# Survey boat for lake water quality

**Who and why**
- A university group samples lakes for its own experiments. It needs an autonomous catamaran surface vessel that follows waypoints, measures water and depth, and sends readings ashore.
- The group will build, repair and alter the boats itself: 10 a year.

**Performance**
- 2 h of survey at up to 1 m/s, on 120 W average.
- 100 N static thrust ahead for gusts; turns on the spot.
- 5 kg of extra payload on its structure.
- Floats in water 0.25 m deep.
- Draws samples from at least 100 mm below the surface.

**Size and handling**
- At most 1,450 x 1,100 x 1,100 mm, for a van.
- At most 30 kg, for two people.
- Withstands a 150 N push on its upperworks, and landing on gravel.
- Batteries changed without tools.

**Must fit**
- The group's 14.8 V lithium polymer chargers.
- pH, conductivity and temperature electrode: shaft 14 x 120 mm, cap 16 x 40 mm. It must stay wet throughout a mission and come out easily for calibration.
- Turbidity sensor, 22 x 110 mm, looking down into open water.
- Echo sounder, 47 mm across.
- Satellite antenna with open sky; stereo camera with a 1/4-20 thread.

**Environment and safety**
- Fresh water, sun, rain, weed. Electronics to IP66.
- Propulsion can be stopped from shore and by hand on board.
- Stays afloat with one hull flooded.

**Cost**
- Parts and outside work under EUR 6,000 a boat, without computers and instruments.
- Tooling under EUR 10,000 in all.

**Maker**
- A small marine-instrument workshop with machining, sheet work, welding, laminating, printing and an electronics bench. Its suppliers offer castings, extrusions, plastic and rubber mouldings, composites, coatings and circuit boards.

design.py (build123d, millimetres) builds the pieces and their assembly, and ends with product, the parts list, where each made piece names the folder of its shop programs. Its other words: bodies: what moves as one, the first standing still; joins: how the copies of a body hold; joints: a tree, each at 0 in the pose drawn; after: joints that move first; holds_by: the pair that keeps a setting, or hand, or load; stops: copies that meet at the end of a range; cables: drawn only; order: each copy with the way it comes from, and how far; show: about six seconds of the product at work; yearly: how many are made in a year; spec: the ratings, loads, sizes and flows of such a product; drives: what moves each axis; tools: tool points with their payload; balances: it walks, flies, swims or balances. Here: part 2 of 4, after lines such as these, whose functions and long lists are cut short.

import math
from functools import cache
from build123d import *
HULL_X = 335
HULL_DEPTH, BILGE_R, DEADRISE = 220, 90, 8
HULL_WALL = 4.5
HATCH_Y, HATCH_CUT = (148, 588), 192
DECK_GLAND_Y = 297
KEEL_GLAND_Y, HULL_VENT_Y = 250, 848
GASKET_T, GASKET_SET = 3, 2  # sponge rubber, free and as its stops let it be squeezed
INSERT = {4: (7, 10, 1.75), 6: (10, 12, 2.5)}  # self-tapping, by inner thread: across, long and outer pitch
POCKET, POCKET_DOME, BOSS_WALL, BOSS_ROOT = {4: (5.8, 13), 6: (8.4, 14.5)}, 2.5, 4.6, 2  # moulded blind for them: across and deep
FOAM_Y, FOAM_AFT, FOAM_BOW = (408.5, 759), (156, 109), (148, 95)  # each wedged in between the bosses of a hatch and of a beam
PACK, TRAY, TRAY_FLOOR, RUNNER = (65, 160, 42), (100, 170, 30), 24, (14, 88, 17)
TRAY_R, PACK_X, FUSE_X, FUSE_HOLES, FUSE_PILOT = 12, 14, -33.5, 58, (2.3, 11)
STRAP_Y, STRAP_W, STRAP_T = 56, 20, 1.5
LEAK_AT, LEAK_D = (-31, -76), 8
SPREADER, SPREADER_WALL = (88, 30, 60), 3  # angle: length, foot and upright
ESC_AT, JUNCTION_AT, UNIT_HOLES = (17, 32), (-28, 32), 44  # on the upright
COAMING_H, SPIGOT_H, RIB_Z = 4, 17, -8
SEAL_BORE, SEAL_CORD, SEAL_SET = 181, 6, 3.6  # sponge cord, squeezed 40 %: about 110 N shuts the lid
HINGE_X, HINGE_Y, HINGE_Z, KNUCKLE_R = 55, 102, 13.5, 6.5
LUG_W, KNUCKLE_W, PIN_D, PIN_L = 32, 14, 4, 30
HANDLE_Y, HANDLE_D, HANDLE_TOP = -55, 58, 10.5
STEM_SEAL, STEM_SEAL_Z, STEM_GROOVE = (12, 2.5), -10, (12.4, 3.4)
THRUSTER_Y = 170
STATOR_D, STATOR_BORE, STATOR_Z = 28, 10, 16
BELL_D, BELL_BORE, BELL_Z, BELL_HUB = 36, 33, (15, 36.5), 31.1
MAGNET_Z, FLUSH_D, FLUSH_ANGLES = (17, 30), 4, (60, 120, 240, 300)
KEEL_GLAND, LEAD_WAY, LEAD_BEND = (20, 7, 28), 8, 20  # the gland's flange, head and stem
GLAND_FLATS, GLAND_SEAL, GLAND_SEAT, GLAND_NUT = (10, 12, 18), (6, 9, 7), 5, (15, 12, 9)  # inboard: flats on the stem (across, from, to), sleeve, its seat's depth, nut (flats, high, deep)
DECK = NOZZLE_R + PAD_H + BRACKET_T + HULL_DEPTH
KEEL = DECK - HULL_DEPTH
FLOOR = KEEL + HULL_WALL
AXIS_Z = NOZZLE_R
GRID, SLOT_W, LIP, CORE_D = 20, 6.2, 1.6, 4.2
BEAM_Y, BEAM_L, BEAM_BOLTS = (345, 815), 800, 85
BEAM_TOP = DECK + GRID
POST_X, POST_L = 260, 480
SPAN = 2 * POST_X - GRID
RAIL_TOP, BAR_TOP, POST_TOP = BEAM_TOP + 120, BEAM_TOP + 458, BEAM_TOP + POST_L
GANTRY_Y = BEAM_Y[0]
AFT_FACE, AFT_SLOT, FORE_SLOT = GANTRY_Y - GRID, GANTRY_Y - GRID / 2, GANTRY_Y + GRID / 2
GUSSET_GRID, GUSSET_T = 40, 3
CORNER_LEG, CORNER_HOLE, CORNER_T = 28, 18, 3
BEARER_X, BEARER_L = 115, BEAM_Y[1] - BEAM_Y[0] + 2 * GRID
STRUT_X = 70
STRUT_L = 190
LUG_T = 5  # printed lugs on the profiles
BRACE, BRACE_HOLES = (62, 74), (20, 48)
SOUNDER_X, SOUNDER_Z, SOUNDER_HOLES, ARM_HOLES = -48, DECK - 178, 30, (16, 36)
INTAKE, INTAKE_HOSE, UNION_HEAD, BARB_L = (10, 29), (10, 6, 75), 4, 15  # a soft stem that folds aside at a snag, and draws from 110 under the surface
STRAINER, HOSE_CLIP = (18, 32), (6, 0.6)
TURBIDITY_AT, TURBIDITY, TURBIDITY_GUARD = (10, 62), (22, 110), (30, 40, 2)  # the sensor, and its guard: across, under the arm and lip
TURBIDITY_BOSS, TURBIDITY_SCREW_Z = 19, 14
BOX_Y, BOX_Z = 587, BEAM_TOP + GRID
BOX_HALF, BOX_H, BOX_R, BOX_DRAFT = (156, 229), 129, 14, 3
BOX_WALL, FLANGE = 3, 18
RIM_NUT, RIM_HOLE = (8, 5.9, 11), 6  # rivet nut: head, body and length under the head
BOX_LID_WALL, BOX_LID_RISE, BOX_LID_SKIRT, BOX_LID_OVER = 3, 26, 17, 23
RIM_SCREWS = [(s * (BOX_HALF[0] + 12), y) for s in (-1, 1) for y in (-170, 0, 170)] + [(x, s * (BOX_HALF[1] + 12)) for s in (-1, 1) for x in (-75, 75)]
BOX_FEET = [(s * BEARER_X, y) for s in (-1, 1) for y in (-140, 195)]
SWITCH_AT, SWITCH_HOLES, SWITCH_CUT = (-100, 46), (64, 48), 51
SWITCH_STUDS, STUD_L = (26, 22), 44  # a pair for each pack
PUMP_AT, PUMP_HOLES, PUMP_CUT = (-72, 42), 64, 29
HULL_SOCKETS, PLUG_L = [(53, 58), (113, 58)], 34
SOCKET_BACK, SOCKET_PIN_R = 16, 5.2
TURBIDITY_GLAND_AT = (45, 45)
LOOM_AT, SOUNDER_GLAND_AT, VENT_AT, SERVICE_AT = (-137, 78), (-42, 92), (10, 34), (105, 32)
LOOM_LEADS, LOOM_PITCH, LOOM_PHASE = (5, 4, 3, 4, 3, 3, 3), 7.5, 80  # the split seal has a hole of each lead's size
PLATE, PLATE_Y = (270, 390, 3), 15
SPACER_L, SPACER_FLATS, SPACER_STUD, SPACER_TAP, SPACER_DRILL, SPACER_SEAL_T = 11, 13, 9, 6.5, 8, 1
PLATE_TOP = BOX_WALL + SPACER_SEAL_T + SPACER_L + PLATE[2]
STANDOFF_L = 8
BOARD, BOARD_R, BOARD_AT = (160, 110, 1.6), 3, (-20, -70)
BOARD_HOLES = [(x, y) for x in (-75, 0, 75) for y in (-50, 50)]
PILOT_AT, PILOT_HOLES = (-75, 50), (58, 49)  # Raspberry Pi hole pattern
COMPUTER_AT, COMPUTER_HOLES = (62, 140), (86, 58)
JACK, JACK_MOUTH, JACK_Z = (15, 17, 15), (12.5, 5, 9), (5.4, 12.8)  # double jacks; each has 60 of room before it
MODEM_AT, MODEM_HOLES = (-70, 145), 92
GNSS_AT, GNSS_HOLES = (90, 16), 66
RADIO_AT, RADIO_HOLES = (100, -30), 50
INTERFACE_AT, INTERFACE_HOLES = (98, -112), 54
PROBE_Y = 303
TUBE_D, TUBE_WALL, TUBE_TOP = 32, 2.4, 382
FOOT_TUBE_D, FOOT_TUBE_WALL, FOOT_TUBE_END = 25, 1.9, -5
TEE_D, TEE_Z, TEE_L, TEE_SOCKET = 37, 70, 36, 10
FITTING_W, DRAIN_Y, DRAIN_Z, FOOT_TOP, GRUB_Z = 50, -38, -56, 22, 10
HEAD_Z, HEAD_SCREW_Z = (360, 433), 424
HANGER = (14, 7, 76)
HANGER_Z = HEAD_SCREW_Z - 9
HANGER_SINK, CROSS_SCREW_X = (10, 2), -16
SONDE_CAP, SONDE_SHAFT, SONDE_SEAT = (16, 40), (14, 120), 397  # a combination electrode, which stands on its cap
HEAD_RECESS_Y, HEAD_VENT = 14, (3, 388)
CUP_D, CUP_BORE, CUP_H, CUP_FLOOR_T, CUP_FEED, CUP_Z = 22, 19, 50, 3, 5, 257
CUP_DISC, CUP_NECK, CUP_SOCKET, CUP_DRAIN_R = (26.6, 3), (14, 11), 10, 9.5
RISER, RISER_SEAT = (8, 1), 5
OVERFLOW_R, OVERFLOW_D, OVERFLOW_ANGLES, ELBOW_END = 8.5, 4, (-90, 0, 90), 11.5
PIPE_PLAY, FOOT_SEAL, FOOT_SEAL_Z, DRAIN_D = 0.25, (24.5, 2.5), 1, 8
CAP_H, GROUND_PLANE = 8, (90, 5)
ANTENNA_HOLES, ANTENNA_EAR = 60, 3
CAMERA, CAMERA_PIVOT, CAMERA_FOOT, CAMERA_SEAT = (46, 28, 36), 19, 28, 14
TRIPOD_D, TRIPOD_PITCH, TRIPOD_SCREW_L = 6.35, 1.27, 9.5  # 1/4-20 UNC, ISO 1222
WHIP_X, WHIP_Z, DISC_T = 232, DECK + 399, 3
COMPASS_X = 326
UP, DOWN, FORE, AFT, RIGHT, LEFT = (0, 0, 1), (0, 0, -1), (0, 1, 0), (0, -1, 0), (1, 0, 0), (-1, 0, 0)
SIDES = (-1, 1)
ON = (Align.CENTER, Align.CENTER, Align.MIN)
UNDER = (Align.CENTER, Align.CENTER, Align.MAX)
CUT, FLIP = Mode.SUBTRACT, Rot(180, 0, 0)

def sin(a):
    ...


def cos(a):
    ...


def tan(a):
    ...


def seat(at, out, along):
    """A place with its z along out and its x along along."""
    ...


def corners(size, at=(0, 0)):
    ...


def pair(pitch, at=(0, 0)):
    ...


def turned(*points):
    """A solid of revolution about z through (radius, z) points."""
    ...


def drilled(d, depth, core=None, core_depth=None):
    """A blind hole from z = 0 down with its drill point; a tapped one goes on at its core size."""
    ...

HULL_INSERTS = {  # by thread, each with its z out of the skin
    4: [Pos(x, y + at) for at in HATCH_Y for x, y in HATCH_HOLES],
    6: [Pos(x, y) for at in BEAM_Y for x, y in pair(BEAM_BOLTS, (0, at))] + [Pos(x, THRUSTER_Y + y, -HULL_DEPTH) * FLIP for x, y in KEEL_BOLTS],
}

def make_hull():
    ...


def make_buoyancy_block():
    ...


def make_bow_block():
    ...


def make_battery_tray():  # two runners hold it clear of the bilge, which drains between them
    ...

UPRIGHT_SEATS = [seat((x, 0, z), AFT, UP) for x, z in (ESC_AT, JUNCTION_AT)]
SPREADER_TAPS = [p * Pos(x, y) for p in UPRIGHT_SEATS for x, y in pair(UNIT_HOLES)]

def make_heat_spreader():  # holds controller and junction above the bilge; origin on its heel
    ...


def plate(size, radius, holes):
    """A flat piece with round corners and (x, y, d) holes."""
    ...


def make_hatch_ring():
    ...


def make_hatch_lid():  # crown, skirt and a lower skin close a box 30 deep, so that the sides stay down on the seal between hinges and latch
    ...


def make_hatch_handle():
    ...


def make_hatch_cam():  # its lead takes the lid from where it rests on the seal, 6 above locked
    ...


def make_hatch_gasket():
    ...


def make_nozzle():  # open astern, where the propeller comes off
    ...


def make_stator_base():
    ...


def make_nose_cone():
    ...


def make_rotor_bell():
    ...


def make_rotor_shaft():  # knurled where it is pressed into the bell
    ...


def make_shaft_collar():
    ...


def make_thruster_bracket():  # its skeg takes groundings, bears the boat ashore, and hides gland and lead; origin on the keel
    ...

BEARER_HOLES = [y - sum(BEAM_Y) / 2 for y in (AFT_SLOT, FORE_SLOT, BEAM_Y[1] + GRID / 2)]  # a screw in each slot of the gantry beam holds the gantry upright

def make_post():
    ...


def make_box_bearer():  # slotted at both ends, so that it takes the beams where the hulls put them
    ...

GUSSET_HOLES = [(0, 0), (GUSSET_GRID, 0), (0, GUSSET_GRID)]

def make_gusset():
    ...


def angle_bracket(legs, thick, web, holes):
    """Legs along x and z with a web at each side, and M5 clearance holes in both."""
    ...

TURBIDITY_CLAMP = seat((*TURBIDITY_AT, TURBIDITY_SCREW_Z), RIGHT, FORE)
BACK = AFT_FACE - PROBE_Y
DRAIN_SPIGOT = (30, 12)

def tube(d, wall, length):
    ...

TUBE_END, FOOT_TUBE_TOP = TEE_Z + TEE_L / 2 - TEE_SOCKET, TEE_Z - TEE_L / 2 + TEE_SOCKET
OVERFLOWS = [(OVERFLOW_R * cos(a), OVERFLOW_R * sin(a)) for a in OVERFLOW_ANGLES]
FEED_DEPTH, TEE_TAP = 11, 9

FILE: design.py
def make_inlet_tee():  # its web feeds the riser, and lets the overflow down to the foot
    h, r, big, small = TEE_L / 2, TEE_D / 2, TUBE_D / 2 + 0.05, FOOT_TUBE_D / 2 + 0.05
    web, stem, feed = h - TEE_SOCKET, RISER[0] / 2 + 0.025, RISER[0] / 2 - RISER[1]
    with BuildPart() as tee:
        add(turned((small + 0.5, -h), (r - 3, -h), (r, 6 - h), (r, h - 0.5), (r - 0.5, h), (big + 0.5, h), (big, h - 0.5), (big, web), (stem, web), (stem, web - RISER_SEAT), (feed, web - RISER_SEAT),
                   (feed, web - FEED_DEPTH), (0, web - FEED_DEPTH), (0, -web), (small, -web), (small, 0.5 - h)))
        with Locations(seat((-r, 0, 0), LEFT, UP)):  # tapped M10 x 1 for the hose elbow
            add(drilled(10, TEE_TAP, 9, TEE_TAP + 1.5), mode=CUT)
            Cylinder(CUP_FEED / 2, r, align=UNDER, mode=CUT)
        with Locations(*OVERFLOWS):
            Cylinder(OVERFLOW_D / 2, TEE_L, mode=CUT)
    return tee.part


RISER_L = CUP_Z + CUP_SOCKET - TUBE_END + RISER_SEAT
CUP_DRAINS = [(CUP_DRAIN_R * cos(a), CUP_DRAIN_R * sin(a)) for a in (0, 90, 180, 270)]


def make_riser():
    return tube(*RISER, RISER_L)


def make_sensor_cup():  # fills from below and spills 41 above the electrode's tip, so it stays wet at any flow and at rest; its disc centres it in the tube
    r, bore, feed, socket = CUP_D / 2, CUP_BORE / 2, CUP_FEED / 2, RISER[0] / 2 + 0.025
    (disc, thick), (neck, floor) = CUP_DISC, CUP_NECK
    with BuildPart() as cup:
        add(turned((socket, 0), (disc / 2, 0), (disc / 2, thick - 0.5), (disc / 2 - 0.5, thick), (neck / 2, thick), (neck / 2, floor), (r, floor), (r, floor + CUP_H), (bore + 0.8, floor + CUP_H),
                   (bore, floor + CUP_H - 0.8), (bore, floor + CUP_FLOOR_T), (feed, floor + CUP_FLOOR_T), (feed, CUP_SOCKET), (socket, CUP_SOCKET)))
        with Locations(*CUP_DRAINS):
            Cylinder(OVERFLOW_D / 2, thick, align=ON, mode=CUT)
    return cup.part


def make_probe_foot():
    half = FITTING_W / 2
    with BuildPart() as foot:
        with BuildSketch(Plane.YZ):
            Polygon((BACK, FOOT_TOP), (-19, FOOT_TOP), (DRAIN_Y - 8, DRAIN_Z + 22), (DRAIN_Y, DRAIN_Z + 22), (DRAIN_Y, DRAIN_Z + 4), (DRAIN_Y + 22, DRAIN_Z + 4), (BACK, -18), align=None)
        extrude(amount=half - 1, both=True)
        fillet(foot.edges().filter_by(Axis.X).group_by(Axis.Z)[-1].sort_by(Axis.Y)[0], 5)
        with Locations((0, -20, DRAIN_Z + 22)):  # recess between the cheeks
            Box(28, 40, 80, align=(Align.CENTER, Align.MAX, Align.MIN), mode=CUT)
        with Locations((0, DRAIN_Y, DRAIN_Z)):
            add(turned((0, 0), (half - 1, 0), (half, 1), (half, 20), (half - 2, 22), (0, 22)))
        with Locations((0, BACK - 1)):  # shelf under the beam
            Box(30, 2 * GRID + 1, LUG_T, align=(Align.CENTER, Align.MIN, Align.MAX))
        with BuildSketch(*[Plane.YZ.offset(s * 13) for s in SIDES]):
            Polygon((BACK - 1, -17), (BACK + 2 * GRID, -LUG_T), (BACK - 1, -LUG_T), align=None)
        extrude(amount=2, both=True)
        with Locations(*[(0, y - PROBE_Y) for y in (AFT_SLOT, FORE_SLOT)]):
            Cylinder(2.75, LUG_T, align=UNDER, mode=CUT)
        r = FOOT_TUBE_D / 2 + PIPE_PLAY
        add(turned((0, -16), (r - 2.5, FOOT_TUBE_END - 2), (r - 2.5, FOOT_TUBE_END), (r, FOOT_TUBE_END), (r, FOOT_TOP - 0.8), (r + 0.8, FOOT_TOP), (0, FOOT_TOP)), mode=CUT)
        with Locations((0, 0, FOOT_SEAL_Z)):  # groove of the tube's O-ring
            Cylinder(FOOT_TUBE_D / 2 + 0.8 * FOOT_SEAL[1], 3.4, mode=CUT)
        with Locations((0, DRAIN_Y, DRAIN_Z)):
            Cylinder(DRAIN_SPIGOT[0] / 2 + 0.15, 17, align=ON, mode=CUT)
        with BuildLine(Plane.YZ):  # drain duct
            FilletPolyline((0, -8), (0, -20), (-11, -38), (DRAIN_Y + 10, DRAIN_Z + 11), radius=12)
        with BuildSketch(Plane.XY.offset(-8)):
            Circle(DRAIN_D / 2)
        sweep(mode=CUT)
        with Locations(seat((0, 0, GRUB_Z), AFT, RIGHT)):
            Cylinder(3, 30, align=ON, mode=CUT)
    return foot.part


def drain_cap_profile():
    r, high = DRAIN_SPIGOT[0] / 2, DRAIN_SPIGOT[1]
    return [(DRAIN_D / 2, -7), (21, -7), (22, -6), (22, 0), (r, 0), (r, high - 4.5), (r - 0.5, high - 4), (r - 3, high - 4), (r - 3, -3), (DRAIN_D / 2, -3)]


def make_drain_cap():  # lets the cup's overflow fall free
    return turned(*drain_cap_profile())


HEAD_BOSS, HANGER_Y = 16, BACK - HANGER[1] / 2


def make_probe_head():  # one screw clamps the sonde, which lifts straight out past hanger and top bar
    (low, top), half = HEAD_Z, FITTING_W / 2 - 1
    with BuildPart() as head:
        with BuildSketch(Plane.XY.offset(low)):
            RectangleRounded(2 * half - 6, 2 * half - 6, 15)
        with BuildSketch(Plane.XY.offset(low + 10)):
            RectangleRounded(2 * half, 2 * half, 15)
        with BuildSketch(Plane.XY.offset(TUBE_TOP + 8)):
            RectangleRounded(2 * half, 2 * half, 13)
        with BuildSketch(Plane.XY.offset(top)):
            with Locations((0, 4)):
                RectangleRounded(2 * half - 6, 2 * half - 3, 6)
        loft(ruled=True)
        with BuildSketch(Plane.XZ.offset(HEAD_RECESS_Y)):  # recess between the cheeks
            with Locations((0, TUBE_TOP + 9)):
                RectangleRounded(26, top - TUBE_TOP - 11, 3, align=(Align.CENTER, Align.MIN))
        extrude(amount=half, mode=CUT)
        with Locations(seat((0, -HEAD_BOSS, HEAD_SCREW_Z), AFT, RIGHT)):  # boss for the clamp screw's insert
            Cylinder(6, HEAD_BOSS - SONDE_CAP[0] / 2, align=UNDER)
            Cylinder(3, HEAD_BOSS, align=UNDER, mode=CUT)
        r, bore, neck, room = TUBE_D / 2 + PIPE_PLAY, SONDE_CAP[0] / 2 + 0.3, SONDE_SHAFT[0] / 2 + 0.3, CUP_D / 2
        add(turned((0, low), (r + 0.8, low), (r, low + 0.8), (r, TUBE_TOP), (room, TUBE_TOP), (room, SONDE_SEAT - 6), (neck, SONDE_SEAT - 3), (neck, SONDE_SEAT), (bore, SONDE_SEAT),
                   (bore, top - 0.8), (bore + 0.8, top), (0, top)), mode=CUT)
        with Locations(seat((0, 0, HEAD_VENT[1]), FORE, RIGHT)):  # vent, so that the overflow falls free
            Cylinder(HEAD_VENT[0] / 2, FITTING_W, align=ON, mode=CUT)
        with Locations((0, HANGER_Y, HANGER_Z - 0.5)):
            Box(HANGER[0] + 0.4, HANGER[1] + 0.4, 30, align=ON, mode=CUT)
        with Locations(seat((CROSS_SCREW_X, HANGER_Y, HEAD_SCREW_Z), LEFT, UP)):  # the screw into the hanger's edge
            Cylinder(3.25, half, align=ON, mode=CUT)
            Cylinder(1.7, -CROSS_SCREW_X, align=UNDER, mode=CUT)
    return head.part


HANGER_HOLES = (HEAD_SCREW_Z - HANGER_Z, BAR_TOP - GRID / 2 - DECK - HANGER_Z)


def make_hanger():  # lies along x
    w, thick, length = HANGER
    with BuildPart() as hanger:
        with BuildSketch():
            RectangleRounded(length, w, 4, align=(Align.MIN, Align.CENTER))
        extrude(amount=thick)
        with Locations((HANGER_HOLES[0], 0, thick / 2)):  # tapped M3 across
            Cylinder(1.5, w, rotation=(90, 0, 0), mode=CUT)
        with Locations((HANGER_HOLES[1], 0, thick)):  # the head is sunk, out of the sonde's way
            CounterBoreHole(2.75, HANGER_SINK[0] / 2, HANGER_SINK[1])
    return hanger.part


# ---------------------------------------------------------------- box

def rear_wall(x, z):
    return seat((x, (BOX_H - BOX_WALL - z) * tan(BOX_DRAFT) - BOX_HALF[1], z), (0, -cos(BOX_DRAFT), -sin(BOX_DRAFT)), RIGHT)


def side_wall(y, z):
    return seat((BOX_HALF[0] - (BOX_H - BOX_WALL - z) * tan(BOX_DRAFT), y, z), (cos(BOX_DRAFT), 0, -sin(BOX_DRAFT)), FORE)


SWITCH_SCREWS = [rear_wall(*SWITCH_AT) * Pos(x, y) for x, y in corners(SWITCH_HOLES)]
PUMP_SCREWS = [side_wall(*PUMP_AT) * Pos(x, y) for x, y in pair(PUMP_HOLES)]
WALL_HOLES = ([(rear_wall(*SWITCH_AT), SWITCH_CUT), (side_wall(*PUMP_AT), PUMP_CUT), (side_wall(*LOOM_AT), 32.5), (side_wall(*SERVICE_AT), 16.2)]
              + [(side_wall(*at), 12.2) for at in (SOUNDER_GLAND_AT, TURBIDITY_GLAND_AT, VENT_AT)] + [(rear_wall(*at), 20.2) for at in HULL_SOCKETS] + [(p, 4.5) for p in SWITCH_SCREWS + PUMP_SCREWS])


def rim(grow):
    """The outline of the box at its mouth, grown all round."""
    return RectangleRounded(2 * (BOX_HALF[0] + grow), 2 * (BOX_HALF[1] + grow), BOX_R + grow)


def level(part, z):
    return [f for f in part.faces().filter_by(Plane.XY) if abs(f.center().Z - z) < 0.01][0]


@cache
def box_body(wall, flange):
    """All that lies within the outer face (wall = 0) or the inner face of the box, with a slab over its mouth."""
    top = BOX_H - BOX_WALL + wall
    with BuildPart() as body:
        with BuildSketch(Plane.XY.offset(top)):
            rim(wall * (tan(BOX_DRAFT) - 1))
        extrude(amount=wall - top, taper=BOX_DRAFT)
        fillet(level(body, wall).edges(), 9 - wall)
        with BuildSketch(Plane.XY.offset(top)):
            rim(flange)
        extrude(amount=BOX_WALL)
        fillet(level(body, top).inner_wires()[0].edges(), 4 + wall)
    return body.part


def make_box():
    with BuildPart() as box:
        add(box_body(0, FLANGE))
        add(box_body(BOX_WALL, FLANGE + 5), mode=CUT)
        for place, d in WALL_HOLES + [(Pos(x, y), 5.5) for x, y in BOX_FEET] + [(Pos(x, y, BOX_H), RIM_HOLE) for x, y in RIM_SCREWS]:
            with Locations(place):
                Cylinder(d / 2, 2 * BOX_WALL + 2, mode=CUT)
    return box.part


@cache
def lid_body(wall, skirt):
    """All that lies within the outer face (wall = 0) or the inner face of the lid; z = 0 is the underside of its shoulder."""
    shoulder, top = BOX_LID_WALL - wall, BOX_LID_WALL + BOX_LID_RISE - wall
    with BuildPart() as body:
        with BuildSketch(Plane.XY.offset(shoulder)):
            rim(BOX_LID_OVER - wall + wall * tan(3))
        extrude(amount=-skirt - shoulder, taper=-3)
        fillet(level(body, shoulder).edges(), 6.5 - wall)
        with BuildSketch(Plane.XY.offset(shoulder)):
            rim(4 - wall + wall * tan(3))
        extrude(amount=BOX_LID_RISE, taper=3)
        fillet(level(body, top).edges(), 7 - wall)
        fillet(level(body, shoulder).inner_wires()[0].edges(), 2 + wall)
    return body.part


def make_box_lid():
    with BuildPart() as lid:
        add(lid_body(0, BOX_LID_SKIRT))
        add(lid_body(BOX_LID_WALL, BOX_LID_SKIRT + 2), mode=CUT)
        with Locations(*RIM_SCREWS):
            Cylinder(2.25, 10, mode=CUT)
    return lid.part


def make_box_seal():
    with BuildPart() as seal:
        with BuildSketch():
            rim(FLANGE)
            with BuildSketch(mode=CUT):
                rim(3)
            with Locations(*RIM_SCREWS):
                Circle(RIM_NUT[0] / 2, mode=CUT)
        extrude(amount=GASKET_T)
    return seal.part


M3_STANDOFFS = [(BOARD_AT[0] + x, BOARD_AT[1] + y) for x, y in BOARD_HOLES] + corners(COMPUTER_HOLES, COMPUTER_AT)
M25_STANDOFFS = corners(PILOT_HOLES, PILOT_AT)
UNIT_SCREWS = pair(MODEM_HOLES, MODEM_AT) + pair(GNSS_HOLES, GNSS_AT) + pair(RADIO_HOLES, RADIO_AT) + pair(INTERFACE_HOLES, INTERFACE_AT)
PLATE_TAPS = [(x, y - PLATE_Y, 3) for x, y in M3_STANDOFFS + UNIT_SCREWS] + [(x, y - PLATE_Y, 2.5) for x, y in M25_STANDOFFS]


def make_equipment_plate():
    return plate(PLATE, 10, PLATE_TAPS + [(x, y - PLATE_Y, 4.5) for x, y in BOX_FEET])


SPACER_RELIEF = (3.8, 1.5)


def make_plate_spacer():  # its M5 stud holds the box down, and a blind M4 thread takes the plate
    neck, wide = SPACER_RELIEF[0] / 2, SPACER_RELIEF[1]
    with BuildPart() as spacer:
        hexagon(SPACER_FLATS, 0, SPACER_L)
        add(turned((0, 0), (neck, 0), (neck, -wide), (2.5, -wide), *shank(5, SPACER_STUD)))
        with Locations((0, 0, SPACER_L)):
            add(drilled(4, SPACER_TAP, 3.3, SPACER_DRILL), mode=CUT)
    return spacer.part


def make_power_board():
    return plate(BOARD, BOARD_R, [(x, y, 3.2) for x, y in BOARD_HOLES])


def make_lead_clip():
    with BuildPart() as clip:
        Cylinder(18, 18, align=ON)
        fillet(clip.faces().sort_by(Axis.Z)[-1].edges(), 10)
        with BuildSketch(Plane.XZ):  # the lead snaps through the slit
            with Locations((0, 10)):
                Circle(3)
                Rectangle(3.4, 10, align=(Align.CENTER, Align.MIN))
        extrude(amount=20, both=True, mode=CUT)
    return clip.part


# ---------------------------------------------------------------- bought parts

def hexagon(flats, z, high, mode=Mode.ADD):
    with BuildPart(mode=Mode.PRIVATE) as prism:
        with BuildSketch(Plane.XY.offset(z)):
            RegularPolygon(flats / 2, 6, major_radius=False)
        extrude(amount=high)
    add(prism.part, mode=mode)


def shank(d, length):
    return (d / 2, 0.12 * d - length), (0.38 * d, -length), (0, -length)


@cache
def make_button_screw(d, length):  # ISO 7380
    head, high, key = {TRIPOD_D: (11.1, 3.4, 4), 4: (7.6, 2.2, 2.5), 5: (9.5, 2.75, 3), 6: (10.5, 3.3, 4)}[d]
    with BuildPart() as screw:
        with BuildSketch(Plane.XZ):
            with BuildLine():
                Polyline((head / 2, 0.15 * high), (head / 2, 0), (d / 2, 0), *shank(d, length), (0, high), (0.62 * key, high))
                RadiusArc((0.62 * key, high), (head / 2, 0.15 * high), 0.55 * head)
            make_face()
        revolve(axis=Axis.Z)
        hexagon(key, 0.4 * high, high, CUT)
    return screw.part


@cache
def make_flange_screw(d, length):  # ISO 7380-2
    flange, thick = {4: (9.4, 0.8), 5: (11.8, 1), 6: (13.6, 1.2)}[d]
    with BuildPart() as screw:
        add(make_button_screw(d, length))
        Cylinder(flange / 2, thick, align=ON)
    return screw.part


@cache
def make_countersunk_screw(d, length):  # ISO 10642
    with BuildPart() as screw:
        add(turned((0, 0), (1.12 * d, 0), (d / 2, -0.62 * d), *shank(d, length)))
        hexagon({3: 2, 4: 2.5, 5: 3, 6: 4}[d], -0.4 * d, d, CUT)
    return screw.part


@cache
def make_pan_screw(d, length, pointed=False):  # ISO 7045, or thread-forming
    r, high = 0.95 * d, 0.8 * d
    tip = ((d / 2, 0.8 * d - length), (0.3, -length), (0, -length)) if pointed else shank(d, length)
    with BuildPart() as screw:
        add(turned((0, high), (0.6 * r, high), (r, 0.45 * high), (r, 0), (d / 2, 0), *tip))
        with Locations((0, 0, high)):
            for a in (0, 90):
                Box(d, 0.2 * d, high, rotation=(0, 0, a), mode=CUT)
    return screw.part


def make_foot_screw():
    with BuildPart() as screw:
        add(turned((0, 0), (3, 0), (1.5, -1.5), (1.5, -9.5), (0.3, -12), (0, -12)))
        for a in (0, 90):
            Box(3, 0.6, 2, rotation=(0, 0, a), mode=CUT)
    return screw.part


def make_set_screw():  # ISO 4026
    with BuildPart() as screw:
        add(turned((0, 0), (1.5, 0), *shank(3, 4)))
        hexagon(1.5, -1.5, 2, CUT)
    return screw.part


@cache
def make_nut(d, flats, high, flange=0):
    with BuildPart() as nut:
        hexagon(flats, 0, high)
        if flange:
            Cylinder(flange / 2, 0.9, align=ON)
        Cylinder(d / 2, high, align=ON, mode=CUT)
    return nut.part


@cache
def make_o_ring(bore, cord):  # round, as before it is squeezed
    with BuildPart() as ring:
        Torus((bore + cord) / 2, cord / 2)
    return ring.part


def make_hull_insert(d):  # its slot cuts the thread, and locks it as the plastic flows back in
    across, length, _ = INSERT[d]
    with BuildPart() as insert:
        add(turned((d / 2, 0), (across / 2, 0), (across / 2, 1.5 - length), (POCKET[d][0] / 2 - 0.1, -length), (d / 2, -length)))
        with Locations((0, 0, -length)):
            Box(across, 0.8, 2, align=ON, mode=CUT)
    return insert.part


def make_rim_nut():  # set from above; its head stops the seal's squeeze whatever the flange's thickness. Drawn before it is set
    head, body, length = RIM_NUT
    return turned((2.35, GASKET_SET), (head / 2, GASKET_SET), (head / 2, 0), (body / 2, 0), (body / 2, 0.4 - length), (body / 2 - 0.4, -length), (2, -length), (2, -5), (2.35, -5))


def make_cap_screw():  # ISO 4762 M5 x 25
    with BuildPart() as screw:
        add(turned((0, 5), (3.85, 5), (4.25, 4.5), (4.25, 0), (2.5, 0), *shank(5, 25)))
        hexagon(4, 2.25, 5, CUT)
    return screw.part


def make_lock_nut():  # ISO 7040 M5
    with BuildPart() as nut:
        add(make_nut(5, 8, 4.7))
        add(turned((2.5, 4.7), (3.75, 4.7), (3.2, 6.2), (2.5, 6.2)))
    return nut.part


def make_hinge_pin():  # dowel ISO 2338
    r = PIN_D / 2
    return turned((0, 0), (r - 0.4, 0), (r, 0.4), (r, PIN_L - 0.4), (r - 0.4, PIN_L), (0, PIN_L))


@cache
def make_insert(d, length):
    return turned((d / 2, 0), (d / 2 + 0.5, 0), (d / 2 + 0.5, -length), (d / 2, -length))


@cache
def make_standoff(d, flats):
    with BuildPart() as standoff:
        hexagon(flats, 0, STANDOFF_L)
        Cylinder(d / 2, 6, align=UNDER)
        with Locations((0, 0, STANDOFF_L)):
            Cylinder(d / 2, 6, align=UNDER, mode=CUT)
    return standoff.part


SLOT_NUT_ENDS, SLOT_DEPTH = (-4.5, 8.5), 6.1


def make_slot_nut():  # slides in along x from the profile's end; its sprung ball holds it where it is left
    first, last = SLOT_NUT_ENDS
    with BuildPart() as nut:
        with BuildSketch(Plane.YZ.offset(first)):
            side = [(4, -3.1), (5, -2.1), (5, 0), (2.9, 0), (2.9, 1.3)]
            Polygon(*side, *[(-y, z) for y, z in side[::-1]], align=None)
        extrude(amount=last - first)
        with Locations((last - 3, 0, LIP - SLOT_DEPTH + 1.75)):
            Sphere(1.75)
        Cylinder(2.5, 12, mode=CUT)
    return nut.part


def make_corner_bracket():
    return angle_bracket((CORNER_LEG, CORNER_LEG), CORNER_T, 2.5, (CORNER_HOLE,))


def make_end_cap():
    with BuildPart() as cap:
        add(plate((GRID, GRID, 3), 1.5, []))
        Cylinder(CORE_D / 2 + 0.045, 5, align=UNDER)  # its ribs, 4.5 across as sold, are crushed in the core
    return cap.part


GLAND_THREAD = 11


@cache
def make_gland(d, flats, high, bore, tail=0):
    """Body, sealing ring and dome nut; tail is a bend protector."""
    r = flats / 2
    neck = ((r - 2, high + 1), (bore / 2 + 2.2, high + tail), (bore / 2, high + tail)) if tail else ((bore / 2 + 1.5, high), (bore / 2, high))
    with BuildPart() as gland:
        hexagon(flats, 1, 4.5)
        hexagon(flats, 7, 0.64 * high - 7)
        add(turned((bore / 2, -GLAND_THREAD), (d / 2, -GLAND_THREAD), (d / 2, 0), (r - 0.1, 0), (r - 0.1, 1), (d / 2, 1), (d / 2, 7), (r - 0.4, 7), (r - 0.4, 0.75 * high), (r - 1.5, 0.9 * high), *neck))
        Cylinder(bore / 2, 4 * high, mode=CUT)
    return gland.part


def make_keel_gland():  # the O-ring in its flange seals on the moulded outside of the keel; inboard, flats hold the stem while the gland nut is drawn up
    (flange, high, length), (across, start, end) = KEEL_GLAND, GLAND_FLATS
    with BuildPart() as gland:
        hexagon(17, 3, high - 3)
        add(turned((0, -length), (5.3, -length), (6, 0.7 - length), (6, 0), (flange / 2, 0), (flange / 2, 3), (0, 3)))
        Cylinder(GLAND_SEAL[0] / 2 + 0.25, 4 * length, mode=CUT)
        with Locations((0, 0, -length)):
            Cylinder(GLAND_SEAL[1] / 2, GLAND_SEAT, align=ON, mode=CUT)
        with Locations(*[(x, y, -end) for x, y in pair(across + 4)]):
            Box(4, flange, end - start, align=ON, mode=CUT)
    return gland.part


def make_gland_seal():
    bore, across, length = GLAND_SEAL
    return tube(across, (across - bore) / 2, length)


def make_gland_nut():  # presses the sleeve into its seat and onto the lead; origin at its mouth
    flats, high, deep = GLAND_NUT
    with BuildPart() as nut:
        hexagon(flats, 0, deep - 1)
        add(turned((0, 0), (flats / 2 - 0.1, 0), (flats / 2 - 0.1, deep + 1), (flats / 2 - 2, high), (0, high)))
        Cylinder(6, deep, align=ON, mode=CUT)
        Cylinder(GLAND_SEAL[0] / 2 + 0.25, high, align=ON, mode=CUT)
    return nut.part

def loom_hole(k):
    """Where the loom's k-th lead passes its gland."""
    r, a = LOOM_PITCH * (k > 0), LOOM_PHASE - 60 * k
    return r * cos(a), r * sin(a)


def make_loom_gland():  # body, nut and slit seal close round leads that have their plugs on
    with BuildPart() as gland:
        add(make_gland(32, 36, 28, 24))
        with BuildSketch(Plane.XY.offset(14)):
            Circle(13)
            for k, d in enumerate(LOOM_LEADS):
                with Locations(loom_hole(k)):
                    Circle(d / 2, mode=CUT)
        extrude(amount=13)
    return gland.part


SOCKET_NOSE = 14
POWER_CORES, SIGNAL_CORES = {"pack plus": 150, "minus": 270, "motor plus": 30}, {"throttle": 90, "leak": 330, "5 V": 210}  # of a hull cable, each with its contact's angle
SOCKET_PINS = {core: (SOCKET_PIN_R * cos(a), SOCKET_PIN_R * sin(a)) for core, a in (POWER_CORES | SIGNAL_CORES).items()}


def make_hull_socket():  # pins only: nothing in it is live until the plug is in
    with BuildPart() as socket:
        hexagon(26, 0, 3)
        add(turned((0, -GLAND_THREAD), (10, -GLAND_THREAD), (10, 3), (11, 3), (11, SOCKET_NOSE), (8.6, SOCKET_NOSE), (8.1, SOCKET_NOSE - 0.5), (8.1, 4), (0, 4)))
        with Locations((0, 8, 4)):  # key
            Box(2, 2, SOCKET_NOSE - 5, align=ON)
        for core, pin in SOCKET_PINS.items():  # solder cups
            with Locations(pin):
                Cylinder(1.75 if core in POWER_CORES else 0.75, SOCKET_BACK, align=UNDER)
    return socket.part


def make_hull_plug():  # shrouded sleeves, for the pack's plus is live in it
    with BuildPart() as plug:
        add(turned((0, 4), (7.5, 4), (8, 4.5), (8, SOCKET_NOSE), (11, SOCKET_NOSE), (11, 5), (13.5, 5), (14, 5.5), (14, 18), (10, 20), (10, PLUG_L - 5), (6, PLUG_L), (3.5, PLUG_L), (3.5, 20), (0, 20)))
        with Locations((0, 8, 4)):  # keyway
            Box(2.4, 2.4, SOCKET_NOSE - 4.5, align=ON, mode=CUT)
        with PolarLocations(14, 12):  # grip of the coupling nut
            Cylinder(1.2, 19, align=ON, mode=CUT)
    return plug.part


@cache
def make_wall_plug(d, cap, high):
    """A vent or a capped socket in the box's wall."""
    with BuildPart() as plug:
        hexagon(cap, 0, 4)
        add(turned((0, -GLAND_THREAD), (d / 2, -GLAND_THREAD), (d / 2, 4), (cap / 2 - 0.5, 4), (cap / 2 - 0.5, high - 1.5), (cap / 2 - 2, high), (0, high)))
    return plug.part


def make_bush():  # flanged plain bush 5 x 7 x 5
    return turned((2.5, -4), (3.2, -4), (3.5, -3.5), (3.5, 0), (5.5, 0), (5.5, 1), (2.8, 1), (2.5, 0.7))


def make_stator():  # nine wound arms, potted
    with BuildPart() as stator:
        with BuildSketch(Plane.XY.offset(1)):
            Circle(STATOR_D / 2)
            Circle(STATOR_D / 2 - 1.2, mode=CUT)
            with PolarLocations(STATOR_D / 2, 9, 20):
                Rectangle(4, 1.6, mode=CUT)
            with PolarLocations(9.5, 9):
                Rectangle(7.4, 2.6)
        extrude(amount=12)
        with BuildSketch():
            Circle(7)
            with PolarLocations(9.3, 9):
                RectangleRounded(5.6, 4.8, 1)
            Circle(STATOR_BORE / 2, mode=CUT)
        extrude(amount=14)
    return stator.part


def make_magnet_ring():
    return tube(BELL_BORE - 0.06, 2, MAGNET_Z[1] - MAGNET_Z[0])


def module(size, ears, sockets=()):
    """A cased unit with two screw ears along x and (x, y, width) sockets on top."""
    with BuildPart() as unit:
        add(plate(size, 3, []))
        add(plate((ears + 9, 12, 2), 3, [(x, y, 3.4) for x, y in pair(ears)]))
        for x, y, w in sockets:
            with Locations((x, y, size[2])):
                Box(w, 8, 4, align=ON)
    return unit.part


def make_motor_controller():
    return module((34, 52, 12), UNIT_HOLES, [(0, 18, 20), (0, -18, 20)])


def make_junction():  # filled with gel
    return module((34, 30, 20), UNIT_HOLES, [(0, 9, 28), (0, -9, 28)])


def make_leak_probe():  # origin on the tray; its two pins end 2 above the keel
    with BuildPart() as probe:
        hexagon(11, 0, 6)
        add(turned((0, 0), (LEAK_D / 2, 0), (LEAK_D / 2, RUNNER[2] - TRAY[2]), (3, RUNNER[2] - TRAY[2] - 1), (3, 8 - TRAY[2]), (0, 8 - TRAY[2])))
        with Locations(*pair(3.5)):
            Cylinder(0.6, TRAY[2] - 2, align=UNDER)
    return probe.part


def make_modem():
    return module((83, 74, 25), MODEM_HOLES, [(-20, -28, 16), (10, -28, 10), (28, -28, 10)])


def make_gnss_receiver():
    return module((56, 45, 15), GNSS_HOLES, [(-14, -14, 12), (14, -14, 10)])


def make_radio_receiver():
    return module((40, 26, 14), RADIO_HOLES, [(-9, 0, 12), (10, 0, 10)])


def make_probe_interface():
    return module((44, 40, 16), INTERFACE_HOLES, [(-11, 13, 12), (11, 13, 12), (-14, -14, 10)])


PILOT_JACKS = [Pos(52.5, y) * Rot(0, 0, 90) for y in (-18, 0, 18)]
COMPUTER_JACKS = [Pos(x, -38.5) for x in (-27, -9, 9, 27)]


@cache
def jack():
    """Two mouths that open toward -y from the origin's plane, on a board 1.6 thick."""
    with BuildPart() as block:
        with Locations((0, 0, 1.6)):
            Box(*JACK, align=(Align.CENTER, Align.MIN, Align.MIN))
        with Locations(*[seat((0, 0, z), AFT, RIGHT) for z in JACK_Z]):
            Box(*JACK_MOUTH, align=UNDER, mode=CUT)
    return block.part


def make_autopilot():  # computer, with the autopilot board on its header
    with BuildPart() as unit:
        with Locations((10, 0)):
            add(plate((85, 56, 1.6), 3, [(x - 10, y, 2.7) for x, y in corners(PILOT_HOLES)]))
        with Locations((0, 24.5, 1.6)):
            Box(51, 5, 11, align=ON)
        with Locations((0, 0, 12.6)):
            Box(50, 56, 1.6, align=ON)
        with Locations(*PILOT_JACKS):
            add(jack())
        with Locations((0, -22, 14.2)):  # pulse outputs and signal sockets
            Box(46, 8, 8, align=ON)
        with Locations((0, 2, 14.2), (0, 0, 1.6)):
            Box(15, 15, 2.5, align=ON)
    return unit.part


def make_computer():
    with BuildPart() as unit:
        add(plate((100, 79, 1.6), 3, [(x, y, 3.2) for x, y in corners(COMPUTER_HOLES)]))
        with Locations((0, 10, 1.6)):
            Box(70, 45, 9, align=ON)
            with GridLocations(5, 0, 12, 1):  # heat sink
                Box(1.5, 40, 28, align=ON)
        with BuildSketch(Plane.XY.offset(29.6)):  # its fan, which also stirs the air of the box
            with Locations((0, 10)):
                RectangleRounded(40, 40, 3)
                Circle(19, mode=CUT)
                Circle(9)
                with PolarLocations(14, 7):
                    Rectangle(12, 3, rotation=20)
        extrude(amount=10)
        with Locations(*COMPUTER_JACKS):
            add(jack())
    return unit.part


def make_battery():
    with BuildPart() as pack:
        add(plate(PACK, 6, []))
        with Locations((0, 8 - PACK[1] / 2, PACK[2])):  # XT90 socket
            Box(21, 10, 10, align=ON)
    return pack.part


def make_fuse_holder():
    with BuildPart() as holder:
        add(module((48, 20, 10), FUSE_HOLES))
        with Locations((0, 0, 10)):  # cap of the fuse
            Box(28, 14, 14, align=ON)
    return holder.part


def make_strap():
    low, top, half = RUNNER[2], TRAY_FLOOR + PACK[2], TRAY[0] / 2
    with BuildPart() as strap:
        with BuildSketch(Plane.XZ):
            Polygon((-half, low), (half, low), (half, TRAY[2]), (PACK_X + PACK[0] / 2, top), (PACK_X - PACK[0] / 2, top), (-half, TRAY[2]), align=None)
            inside = offset(amount=0, mode=Mode.PRIVATE)
            offset(amount=STRAP_T)
            add(inside, mode=CUT)
        extrude(amount=STRAP_W / 2, both=True)
    return strap.part


def make_isolator():
    with BuildPart() as case:
        add(plate((80, 64, 8), 7, [(x, y, 4.5) for x, y in corners(SWITCH_HOLES)]))
        Cylinder(SWITCH_CUT / 2 - 0.5, 30, align=UNDER)
        with Locations(*corners(SWITCH_STUDS)):
            Cylinder(4, STUD_L, align=UNDER)
        add(turned((0, -8.1), (10.1, -8.1), (10.1, -3.9), (6.05, -3.9), (6.05, 8), (0, 8)), mode=CUT)
    return case.part


def make_isolator_knob():
    with BuildPart() as knob:
        add(turned((0, -8), (10, -8), (10, -4), (6, -4), (6, 8.1), (27, 8.1), (27, 14), (24, 17), (0, 17)))
        with BuildSketch(Plane.XY.offset(12)) as grip:
            Polygon((-36, -3), (-22, -8), (26, -7), (26, 7), (-22, 8), (-36, 3), align=None)
            fillet(grip.vertices(), 2.5)
        extrude(amount=17)
        fillet(knob.faces().sort_by(Axis.Z)[-1].edges(), 2)
    return knob.part


PUMP_PORTS = [(s * 12, 34, 33) for s in SIDES]


def make_pump():
    with BuildPart() as pump:
        add(plate((PUMP_HOLES + 12, 44, 4), 8, [(x, y, 4.5) for x, y in pair(PUMP_HOLES)]))
        add(turned((0, -46), (14, -46), (14, 0), (24, 0), (24, 39), (21, 42), (0, 42)))
        with Locations(*[seat(p, FORE, RIGHT) for p in PUMP_PORTS]):
            add(turned((0, 0), (2.8, 0), (3.7, -6), (3, -6), (3, -20), (0, -20)))
    return pump.part


SONDE_SOCKET = (8, 8)  # M8 x 1


def make_sonde():  # origin under its cap, on the probe head's seat
    (cap, high), (shaft, length) = SONDE_CAP, SONDE_SHAFT
    with BuildPart() as sonde:
        add(turned((0, high), (cap / 2 - 0.5, high), (cap / 2, high - 0.5), (cap / 2, 0), (shaft / 2, 0), (shaft / 2, 0.5 - length), (shaft / 2 - 0.5, -length), (shaft / 2 - 1.2, -length),
                   (shaft / 2 - 1.2, 14 - length), (0, 14 - length)))
        with Locations((0, 0, 7 - length)):  # windows of the guard
            Box(shaft, 5, 9, mode=CUT)
        with Locations((0, -1.5, 14 - length)):  # pH bulb, with the thermistor in it
            Cylinder(3, 8, align=UNDER)
            with Locations((0, 0, -8)):
                Sphere(3)
        with Locations(*[(x, y, 14 - length) for x, y in pair(4, (0, 3.5))]):  # conductivity pins
            Cylinder(0.6, 8, align=UNDER)
        with Locations((0, 0, high)):
            Cylinder(SONDE_SOCKET[0] / 2, SONDE_SOCKET[1], align=ON)
    return sonde.part


SONDE_PLUG = (18, 13)  # reach and height of its lead's mouth


def make_sonde_plug():  # angled; origin on the sonde's cap
    reach, high = SONDE_PLUG
    with BuildPart() as plug:
        add(turned((SONDE_SOCKET[0] / 2, 1), (5.5, 1), (5.5, high + 3), (4, high + 5), (0, high + 5), (0, SONDE_SOCKET[1]), (SONDE_SOCKET[0] / 2, SONDE_SOCKET[1])))
        with Locations(seat((0, 0, high), RIGHT, UP)):
            Cylinder(4, reach, align=ON)
    return plug.part


ELBOW_REACH, ELBOW_RISE = 48, 26


def make_hose_elbow():  # origin on the probe's axis, stem along z
    with BuildPart() as elbow:
        add(turned((0, ELBOW_END), (5, ELBOW_END), (5, TEE_D / 2), (6, TEE_D / 2), (6, ELBOW_REACH + 4), (4, ELBOW_REACH + 6), (0, ELBOW_REACH + 6)))
        hexagon(14, TEE_D / 2, 6)
        with Locations(seat((0, 0, ELBOW_REACH), RIGHT, UP)):
            add(turned((0, 0), (5, 0), (5, 10), (3, 10), (3, 17), (3.7, 17), (2.8, ELBOW_RISE), (0, ELBOW_RISE)))
            Cylinder(2, ELBOW_RISE, align=ON, mode=CUT)
        Cylinder(2.5, ELBOW_REACH + 2.5, align=ON, mode=CUT)
    return elbow.part


UNION_TOP, HOSE_END = 26, -UNION_HEAD - INTAKE_HOSE[2]


def barb(root, way):
    """A barb for 6 mm hose, from its root to its tip and into the bore."""
    return [(3, root), (3, root + way * (BARB_L - 7)), (3.7, root + way * (BARB_L - 7)), (2.8, root + way * BARB_L), (2, root + way * BARB_L)]


def make_intake_union():  # origin under the arm
    with BuildPart() as union:
        hexagon(14, -UNION_HEAD, UNION_HEAD)
        add(turned(*barb(-UNION_HEAD, -1)[::-1], (5, -UNION_HEAD), (5, UNION_TOP - BARB_L), *barb(UNION_TOP - BARB_L, 1)))
        Cylinder(2, 2 * UNION_TOP, mode=CUT)
    return union.part


def make_intake_hose():  # as before it is stretched over the barbs
    across, bore, length = INTAKE_HOSE
    return tube(across, (across - bore) / 2, length)


def make_hose_clip():  # its ear is pinched shut
    (wide, thick), bore = HOSE_CLIP, INTAKE_HOSE[0] - 0.4
    with BuildPart() as clip:
        Cylinder(bore / 2 + thick, wide)
        with Locations((0, -bore / 2)):
            Box(4, 3, wide, align=(Align.CENTER, Align.MAX, Align.CENTER))
        Cylinder(bore / 2, wide, mode=CUT)
    return clip.part


def make_strainer():  # its cone sheds weed and lines; origin at the hose's end
    r, foot, neck = STRAINER[0] / 2, -STRAINER[1], INTAKE_HOSE[0] / 2
    with BuildPart() as strainer:
        add(turned(*barb(0, 1)[::-1], (neck, 0), (r, -9), (r, foot + 2), (r - 2, foot), (0, foot), (0, foot + 2), (r - 1, foot + 2), (r - 1, -9.5), (2, -2)))
        with PolarLocations(r - 1, 8):
            with Locations((0, 0, foot + 12)):
                Box(4, 1.2, 16, mode=CUT)
    return strainer.part


def make_turbidity_sensor():  # its window looks down into open water; origin on the window
    r, length = TURBIDITY[0] / 2, TURBIDITY[1]
    return turned((0, 0), (r - 0.5, 0), (r, 0.5), (r, length - 1), (r - 1, length), (5, length), (3.5, length + 12), (0, length + 12))


COUPLING = (13, 56)


def make_lead_coupling():  # plug and socket, screwed together
    r, length = COUPLING[0] / 2, COUPLING[1]
    half = [(1.75, 0), (3, 0), (r - 1, 9), (r - 1, length / 2 - 8), (r, length / 2 - 8), (r, length / 2 - 0.5)]
    return turned(*half, (r - 0.5, length / 2), *[(x, length - z) for x, z in half[::-1]])


def make_lead_tie():  # closed round the sounder's lead
    with BuildPart() as tie:
        with BuildSketch():
            Circle(2.75)
            with Locations((-3.5, 0)):
                Rectangle(3.5, 4)
            with Locations((0, -2.2)):
                Rectangle(14, 1)
            Circle(1.6, mode=CUT)  # drawn into the sheath
        extrude(amount=1.25, both=True)
    return tie.part


def make_echo_sounder():
    with BuildPart() as sounder:
        add(turned((0, 12), (5, 12), (6, 0), (23.5, 0), (23.5, -37), (21, -40), (0, -40)))
        with Locations(*[(0, s * SOUNDER_HOLES / 2) for s in SIDES]):
            Cylinder(1.5, 7, align=UNDER, mode=CUT)
    return sounder.part


WHIP_STUD = 8


def make_whip_antenna():
    return turned((0, -WHIP_STUD), (2.5, -WHIP_STUD), (2.5, 0), (14, 0), (14, 5), (5, 15), (3.5, 34), (1.5, 40), (1.5, 105), (2.5, 106), (2.5, 112), (0, 112))


def make_gnss_antenna():
    with BuildPart() as antenna:
        add(plate((46, 46, 16), 8, []))
        fillet(antenna.faces().sort_by(Axis.Z)[-1].edges(), 4)
        add(plate((ANTENNA_HOLES + 12, 14, ANTENNA_EAR), 5, [(x, y, 4.5) for x, y in pair(ANTENNA_HOLES)]))
    return antenna.part


def make_camera():
    with BuildPart() as camera:
        with BuildSketch(Plane.XZ):
            RectangleRounded(CAMERA[0], CAMERA[2], 2.5)
        extrude(amount=CAMERA[1] / 2, both=True)
        with Locations(*[seat((x, 0, 0), FORE, RIGHT) for x, _ in pair(26)]):  # lenses
            Cylinder(7, CAMERA[1] / 2 + 6, align=ON)
        with Locations((0, 0, CAMERA[2] / 2)):
            Cylinder(TRIPOD_D / 2, 7, align=UNDER, mode=CUT)
    return camera.part


def make_compass():
    with BuildPart() as compass:
        with BuildSketch() as plan:
            Polygon((-23, -5), (-10, -10), (21, -10), (21, 10), (-10, 10), (-23, 5), align=None)
            fillet(plan.vertices(), 4)
        extrude(amount=16)
        fillet(compass.faces().sort_by(Axis.Z)[-1].edges(), 3)
        Cylinder(2.75, LUG_T, align=ON, mode=CUT)
        with Locations((0, 0, LUG_T)):
            Cylinder(5.25, 16, align=ON, mode=CUT)
    return compass.part


LOOM_OFF, LOOM_IN, LOOM_R, HULL_CABLE_D = 7.5, 9, 7.5, 7


@cache
def make_cable_tie(width, tail=0, bundle=LOOM_R):  # closed round a 20 x 40 profile and the leads on its face
    h, top = GRID / 2, GRID / 2 + 2 * bundle
    with BuildPart() as tie:
        with BuildSketch():
            Polygon((-GRID, -h), (GRID, -h), (GRID, h), (LOOM_IN + 4 - GRID, top), (LOOM_IN - 4 - GRID, top), (-GRID, top - 0.8 * bundle), align=None)
            inside = offset(amount=0, mode=Mode.PRIVATE)
            offset(amount=1.2)
            with Locations((GRID - 4, -h - 3)):  # head, and the tail that stands out of it
                Rectangle(6.4, 4.6)
                if tail:
                    Rectangle(1.2, tail, align=(Align.CENTER, Align.MAX))
            add(inside, mode=CUT)
        extrude(amount=width / 2, both=True)
    return tie.part


# ---------------------------------------------------------------- places

HULLS = [Pos(s * HULL_X, 0, DECK) for s in SIDES]
HATCHES = [hull * Pos(0, y, GASKET_SET) for hull in HULLS for y in HATCH_Y]
LATCHES = [hatch * Pos(0, HANDLE_Y) for hatch in HATCHES]
THRUSTERS = [Pos(s * HULL_X, THRUSTER_Y, AXIS_Z) * Rot(90, 0, 0) for s in SIDES]
BRACKETS = [Pos(s * HULL_X, THRUSTER_Y, KEEL) for s in SIDES]
TRAYS = [Pos(s * HULL_X, HATCH_Y[0], FLOOR) for s in SIDES]  # the packs lie aft, and trim the boat by the stern
SPREADERS = [tray * Pos(-TRAY[0] / 2, 0, TRAY[2]) * Rot(0, 0, -90) for tray in TRAYS]
CONTROLLERS, JUNCTIONS = ([p * place for p in SPREADERS] for place in UPRIGHT_SEATS)
LEAK_PROBES = [tray * Pos(*LEAK_AT, TRAY[2]) for tray in TRAYS]
PACKS = [tray * Pos(PACK_X, 0, TRAY_FLOOR) for tray in TRAYS]
FUSES = [tray * Pos(FUSE_X, 0, TRAY[2] + SPREADER_WALL) * Rot(0, 0, 90) for tray in TRAYS]
IN_BOX = Pos(0, BOX_Y, BOX_Z)
ON_PLATE = IN_BOX * Pos(0, 0, PLATE_TOP)
ON_STANDOFFS = ON_PLATE * Pos(0, 0, STANDOFF_L)
BOX_LID = IN_BOX * Pos(0, 0, BOX_H + GASKET_SET)
LID_TOP = BOX_Z + BOX_H + GASKET_SET + BOX_LID_WALL + BOX_LID_RISE
INSIDE = Pos(0, 0, -BOX_WALL) * FLIP
SWITCH = IN_BOX * rear_wall(*SWITCH_AT)
PUMP = IN_BOX * side_wall(*PUMP_AT)
PROBE = Pos(0, PROBE_Y, DECK)
SONDE_TOP = PROBE * Pos(0, 0, SONDE_SEAT + SONDE_CAP[1])
SOUNDER_ARM = Pos(STRUT_X - GRID / 2, FORE_SLOT, SOUNDER_Z)
CLAMPS = [(PROBE * seat((0, 0, z), AFT, RIGHT), boss, r) for z, boss, r in ((GRUB_Z, 20, FOOT_TUBE_D / 2), (HEAD_SCREW_Z, HEAD_BOSS, SONDE_CAP[0] / 2))]  # of the foot tube and of the sonde
CLAMPS.append((SOUNDER_ARM * TURBIDITY_CLAMP, TURBIDITY_BOSS, TURBIDITY[0] / 2))
INTAKE_AT = SOUNDER_ARM * Pos(INTAKE)
TURBIDITY_WINDOW = SOUNDER_ARM * Pos(*TURBIDITY_AT, TURBIDITY_GUARD[2] - TURBIDITY_GUARD[1])
COUPLING_AT = Pos(168, 358, DECK + 51) * Rot(0, 0, -12) * Rot(-90, 0, 0)
LEAD_TIE_AT = Pos(65, 298, DECK + 65)
BRACE_AT = seat((STRUT_X + GRID / 2, FORE_SLOT, BEAM_TOP - GRID), DOWN, RIGHT)
CAMERA_AT = Pos(0, FORE_SLOT, BAR_TOP + CAMERA_PIVOT)
GROUND = Pos(-POST_X, GANTRY_Y, POST_TOP + CAP_H)
COMPASS = Pos(COMPASS_X, BEAM_Y[1] - GRID / 2, BEAM_TOP)
WHIPS = [Pos(WHIP_X, AFT_SLOT, BAR_TOP + DISC_T), Pos(POST_X, FORE_SLOT, POST_TOP), Pos(POST_X + GRID / 2 + CORNER_HOLE, AFT_SLOT, WHIP_Z)]
GUSSETS = [seat((s * POST_X, AFT_FACE, top - GRID / 2), AFT, RIGHT if s < 0 else UP) for top in (BEAM_TOP, RAIL_TOP) for s in SIDES]
CORNERS = [seat((s * SPAN / 2, y, z), way, (-s, 0, 0)) for y, z, way in ((FORE_SLOT, BEAM_TOP, UP), (AFT_SLOT, RAIL_TOP, UP), (FORE_SLOT, BAR_TOP - GRID, DOWN)) for s in SIDES]
CORNERS.append(seat((POST_X + GRID / 2, AFT_SLOT, WHIP_Z), DOWN, RIGHT))


def gusset_seats(place):
    """The slots under a gusset: the posts' run upright, the others across."""
    spots = [(place * Pos(x, y)).position for x, y in GUSSET_HOLES]
    on_post = lambda p: abs(p.X) > SPAN / 2 and p.Z > BEAM_TOP
    return [seat(p, AFT, UP if on_post(p) else RIGHT) for p in spots]


def angle_seats(place, holes):
    return [place * p for h in holes for p in (Pos(h, 0, 0), seat((0, 0, h), RIGHT, UP))]


# Each fixing in a slot: length of its M5 screw, thickness under the head, and its seats on the profiles (x along the slot)
FIXINGS = {
    "gussets": (8, GUSSET_T, [p for g in GUSSETS for p in gusset_seats(g)]),
    "corners": (8, CORNER_T, [p for c in CORNERS[:-1] for p in angle_seats(c, [CORNER_HOLE])]),
    "whip bracket": (8, CORNER_T, angle_seats(CORNERS[-1], [CORNER_HOLE])[1:]),
    "brace": (10, LUG_T, angle_seats(BRACE_AT, BRACE_HOLES)),
    "sounder": (10, LUG_T, [SOUNDER_ARM * seat((0, 0, z), LEFT, UP) for z in ARM_HOLES]),
    "probe": (10, LUG_T, [seat((0, y, BEAM_TOP - GRID), DOWN, RIGHT) for y in (AFT_SLOT, FORE_SLOT)]),
    "camera": (10, LUG_T, [Pos(x, y, BAR_TOP) for x, y in pair(CAMERA_FOOT, (0, FORE_SLOT))]),
    "compass": (10, LUG_T, [COMPASS]),
    "hanger": (10, HANGER[1] - HANGER_SINK[1], [seat((0, AFT_FACE, BAR_TOP - GRID / 2), AFT, RIGHT)]),
    "box": (0, 0, [IN_BOX * Pos(x, y) * Rot(0, 0, 90) for x, y in BOX_FEET]),
    "bearers": (25, GRID, [Pos(s * BEARER_X, sum(BEAM_Y) / 2 + y, BEAM_TOP) for s in SIDES for y in BEARER_HOLES]),
    "whip": (0, 0, [Pos(WHIP_X, AFT_SLOT, BAR_TOP)]),
}
SLOT_NUTS = [p for _, _, seats in FIXINGS.values() for p in seats]
PROFILES = {  # each with its middle and its x along it, its cells and its length
    "Gantry beam-1": (Pos(0, GANTRY_Y, BEAM_TOP - GRID / 2), 2, BEAM_L),
    "Crossbeam-1": (Pos(0, BEAM_Y[1], BEAM_TOP - GRID / 2), 2, BEAM_L),
    **{f"Post-{n}": (seat((s * POST_X, GANTRY_Y, BEAM_TOP + POST_L / 2), LEFT, UP), 2, POST_L) for n, s in enumerate(SIDES, 1)},
    "Lower rail-1": (Pos(0, AFT_SLOT, RAIL_TOP - GRID / 2), 1, SPAN),
    "Top bar-1": (Pos(0, GANTRY_Y, BAR_TOP - GRID / 2), 2, SPAN),
    **{f"Box bearer-{n}": (seat((s * BEARER_X, sum(BEAM_Y) / 2, BEAM_TOP + GRID / 2), UP, FORE), 1, BEARER_L) for n, s in enumerate(SIDES, 1)},
    "Strut-1": (seat((STRUT_X, FORE_SLOT, BEAM_TOP - GRID - STRUT_L / 2), LEFT, UP), 1, STRUT_L),
}


def slot_screws(length):
    return [(use, p * Pos(0, 0, thick)) for use, (size, thick, seats) in FIXINGS.items() if size == length for p in seats]


# Glands and plugs by thread: piece, place on the wall's outer face, the wall's thickness
WALL_FITTINGS = {
    12: [("Vent", hull * Pos(0, HULL_VENT_Y), HULL_WALL) for hull in HULLS]
        + [(piece, IN_BOX * side_wall(*at), BOX_WALL) for piece, at in (("Small gland", SOUNDER_GLAND_AT), ("Vent", VENT_AT), ("Small gland", TURBIDITY_GLAND_AT))],
    16: [("Deck gland", hull * Pos(0, DECK_GLAND_Y), HULL_WALL) for hull in HULLS] + [("Service socket", IN_BOX * side_wall(*SERVICE_AT), BOX_WALL)],
    20: [("Hull socket", IN_BOX * rear_wall(*at), BOX_WALL) for at in HULL_SOCKETS],
    32: [("Loom gland", IN_BOX * side_wall(*LOOM_AT), BOX_WALL)],
}


def fittings(name):
    return [place for row in WALL_FITTINGS.values() for piece, place, _ in row if piece == name]


def locknuts(d):
    return [place * Pos(0, 0, -wall) * FLIP for _, place, wall in WALL_FITTINGS[d]]


KEEL_GLANDS = [Pos(s * HULL_X, KEEL_GLAND_Y, KEEL) * FLIP for s in SIDES]
GLAND_SEATS = [p * FLIP * Pos(0, 0, KEEL_GLAND[2] - GLAND_SEAT) for p in KEEL_GLANDS]
GLAND_SEAL_SET = GLAND_SEAL[2] - 0.7  # as the nut squeezes it
SMALL_SCREWS = ([p * tap * Pos(0, 0, 2) for p in SPREADERS for tap in SPREADER_TAPS]
                + [ON_PLATE * Pos(x, y, 2) for x, y in UNIT_SCREWS] + [ON_STANDOFFS * Pos(x, y, BOARD[2]) for x, y in M3_STANDOFFS])

if __name__ == "__main__":
    hull, ring, lid, handle, cam = make_hull(), make_hatch_ring(), make_hatch_lid(), make_hatch_handle(), make_hatch_cam()
    block, bow_block, tray, battery, strap, fuse = make_buoyancy_block(), make_bow_block(), make_battery_tray(), make_battery(), make_strap(), make_fuse_holder()
    spreader, controller, junction, leak_probe = make_heat_spreader(), make_motor_controller(), make_junction(), make_leak_probe()
    gasket, pin, post_screw, keel_gland = make_hatch_gasket(), make_hinge_pin(), make_cap_screw(), make_keel_gland()
    nozzle, base, nose, bell, shaft, collar = make_nozzle(), make_stator_base(), make_nose_cone(), make_rotor_bell(), make_rotor_shaft(), make_shaft_collar()
    stator, magnets, bush, set_screw, foot_screw, bracket = make_stator(), make_magnet_ring(), make_bush(), make_set_screw(), make_foot_screw(), make_thruster_bracket()
    post, bearer, gusset, corner, slot_nut = make_post(), make_box_bearer(), make_gusset(), make_corner_bracket(), make_slot_nut()
    end_cap, spacer, whip, rim_nut, socket, plug = make_end_cap(), make_plate_spacer(), make_whip_antenna(), make_rim_nut(), make_hull_socket(), make_hull_plug()
    assembly = Compound(children=[
        *[p * hull for p in HULLS],  # Hull
        *[p * place * make_hull_insert(4) for p in HULLS for place in HULL_INSERTS[4]],  # Hull insert M4
        *[p * place * make_hull_insert(6) for p in HULLS for place in HULL_INSERTS[6]],  # Hull insert M6
        *[p * Pos(0, FOAM_Y[0], HULL_WALL - HULL_DEPTH - 0.5) * block for p in HULLS],  # Buoyancy block
        *[p * Pos(0, FOAM_Y[1], HULL_WALL - HULL_DEPTH - 0.5) * bow_block for p in HULLS],  # Bow block
        *[p * tray for p in TRAYS],  # Battery tray
        *[p * battery for p in PACKS],  # Battery
        *[p * Pos(0, s * STRAP_Y) * strap for p in TRAYS for s in SIDES],  # Battery strap
        *[p * fuse for p in FUSES],  # Fuse holder
        *[p * Pos(x, y, 2) * make_pan_screw(2.9, 13, True) for p in FUSES for x, y in pair(FUSE_HOLES)],  # Fuse screw
        *[p * leak_probe for p in LEAK_PROBES],  # Leak probe
        *[p * spreader for p in SPREADERS],  # Heat spreader
        *[p * controller for p in CONTROLLERS],  # Motor controller
        *[p * junction for p in JUNCTIONS],  # Junction
        *[p * Pos(0, 0, -(GASKET_SET + GASKET_T) / 2) * gasket for p in HATCHES],  # Hatch gasket
        *[p * ring for p in HATCHES],  # Hatch ring
        *[p * lid for p in HATCHES],  # Hatch lid
        *[p * Pos(0, 0, COAMING_H + SEAL_CORD / 4) * make_o_ring(SEAL_BORE, SEAL_CORD) for p in HATCHES],  # Hatch seal
        *[p * seat((s * HINGE_X - PIN_L / 2, HINGE_Y, HINGE_Z), RIGHT, FORE) * pin for p in HATCHES for s in SIDES],  # Hinge pin
        *[p * handle for p in LATCHES],  # Hatch handle
        *[p * Pos(0, 0, STEM_SEAL_Z) * make_o_ring(*STEM_SEAL) for p in LATCHES],  # Stem seal
        *[p * cam for p in LATCHES],  # Hatch cam
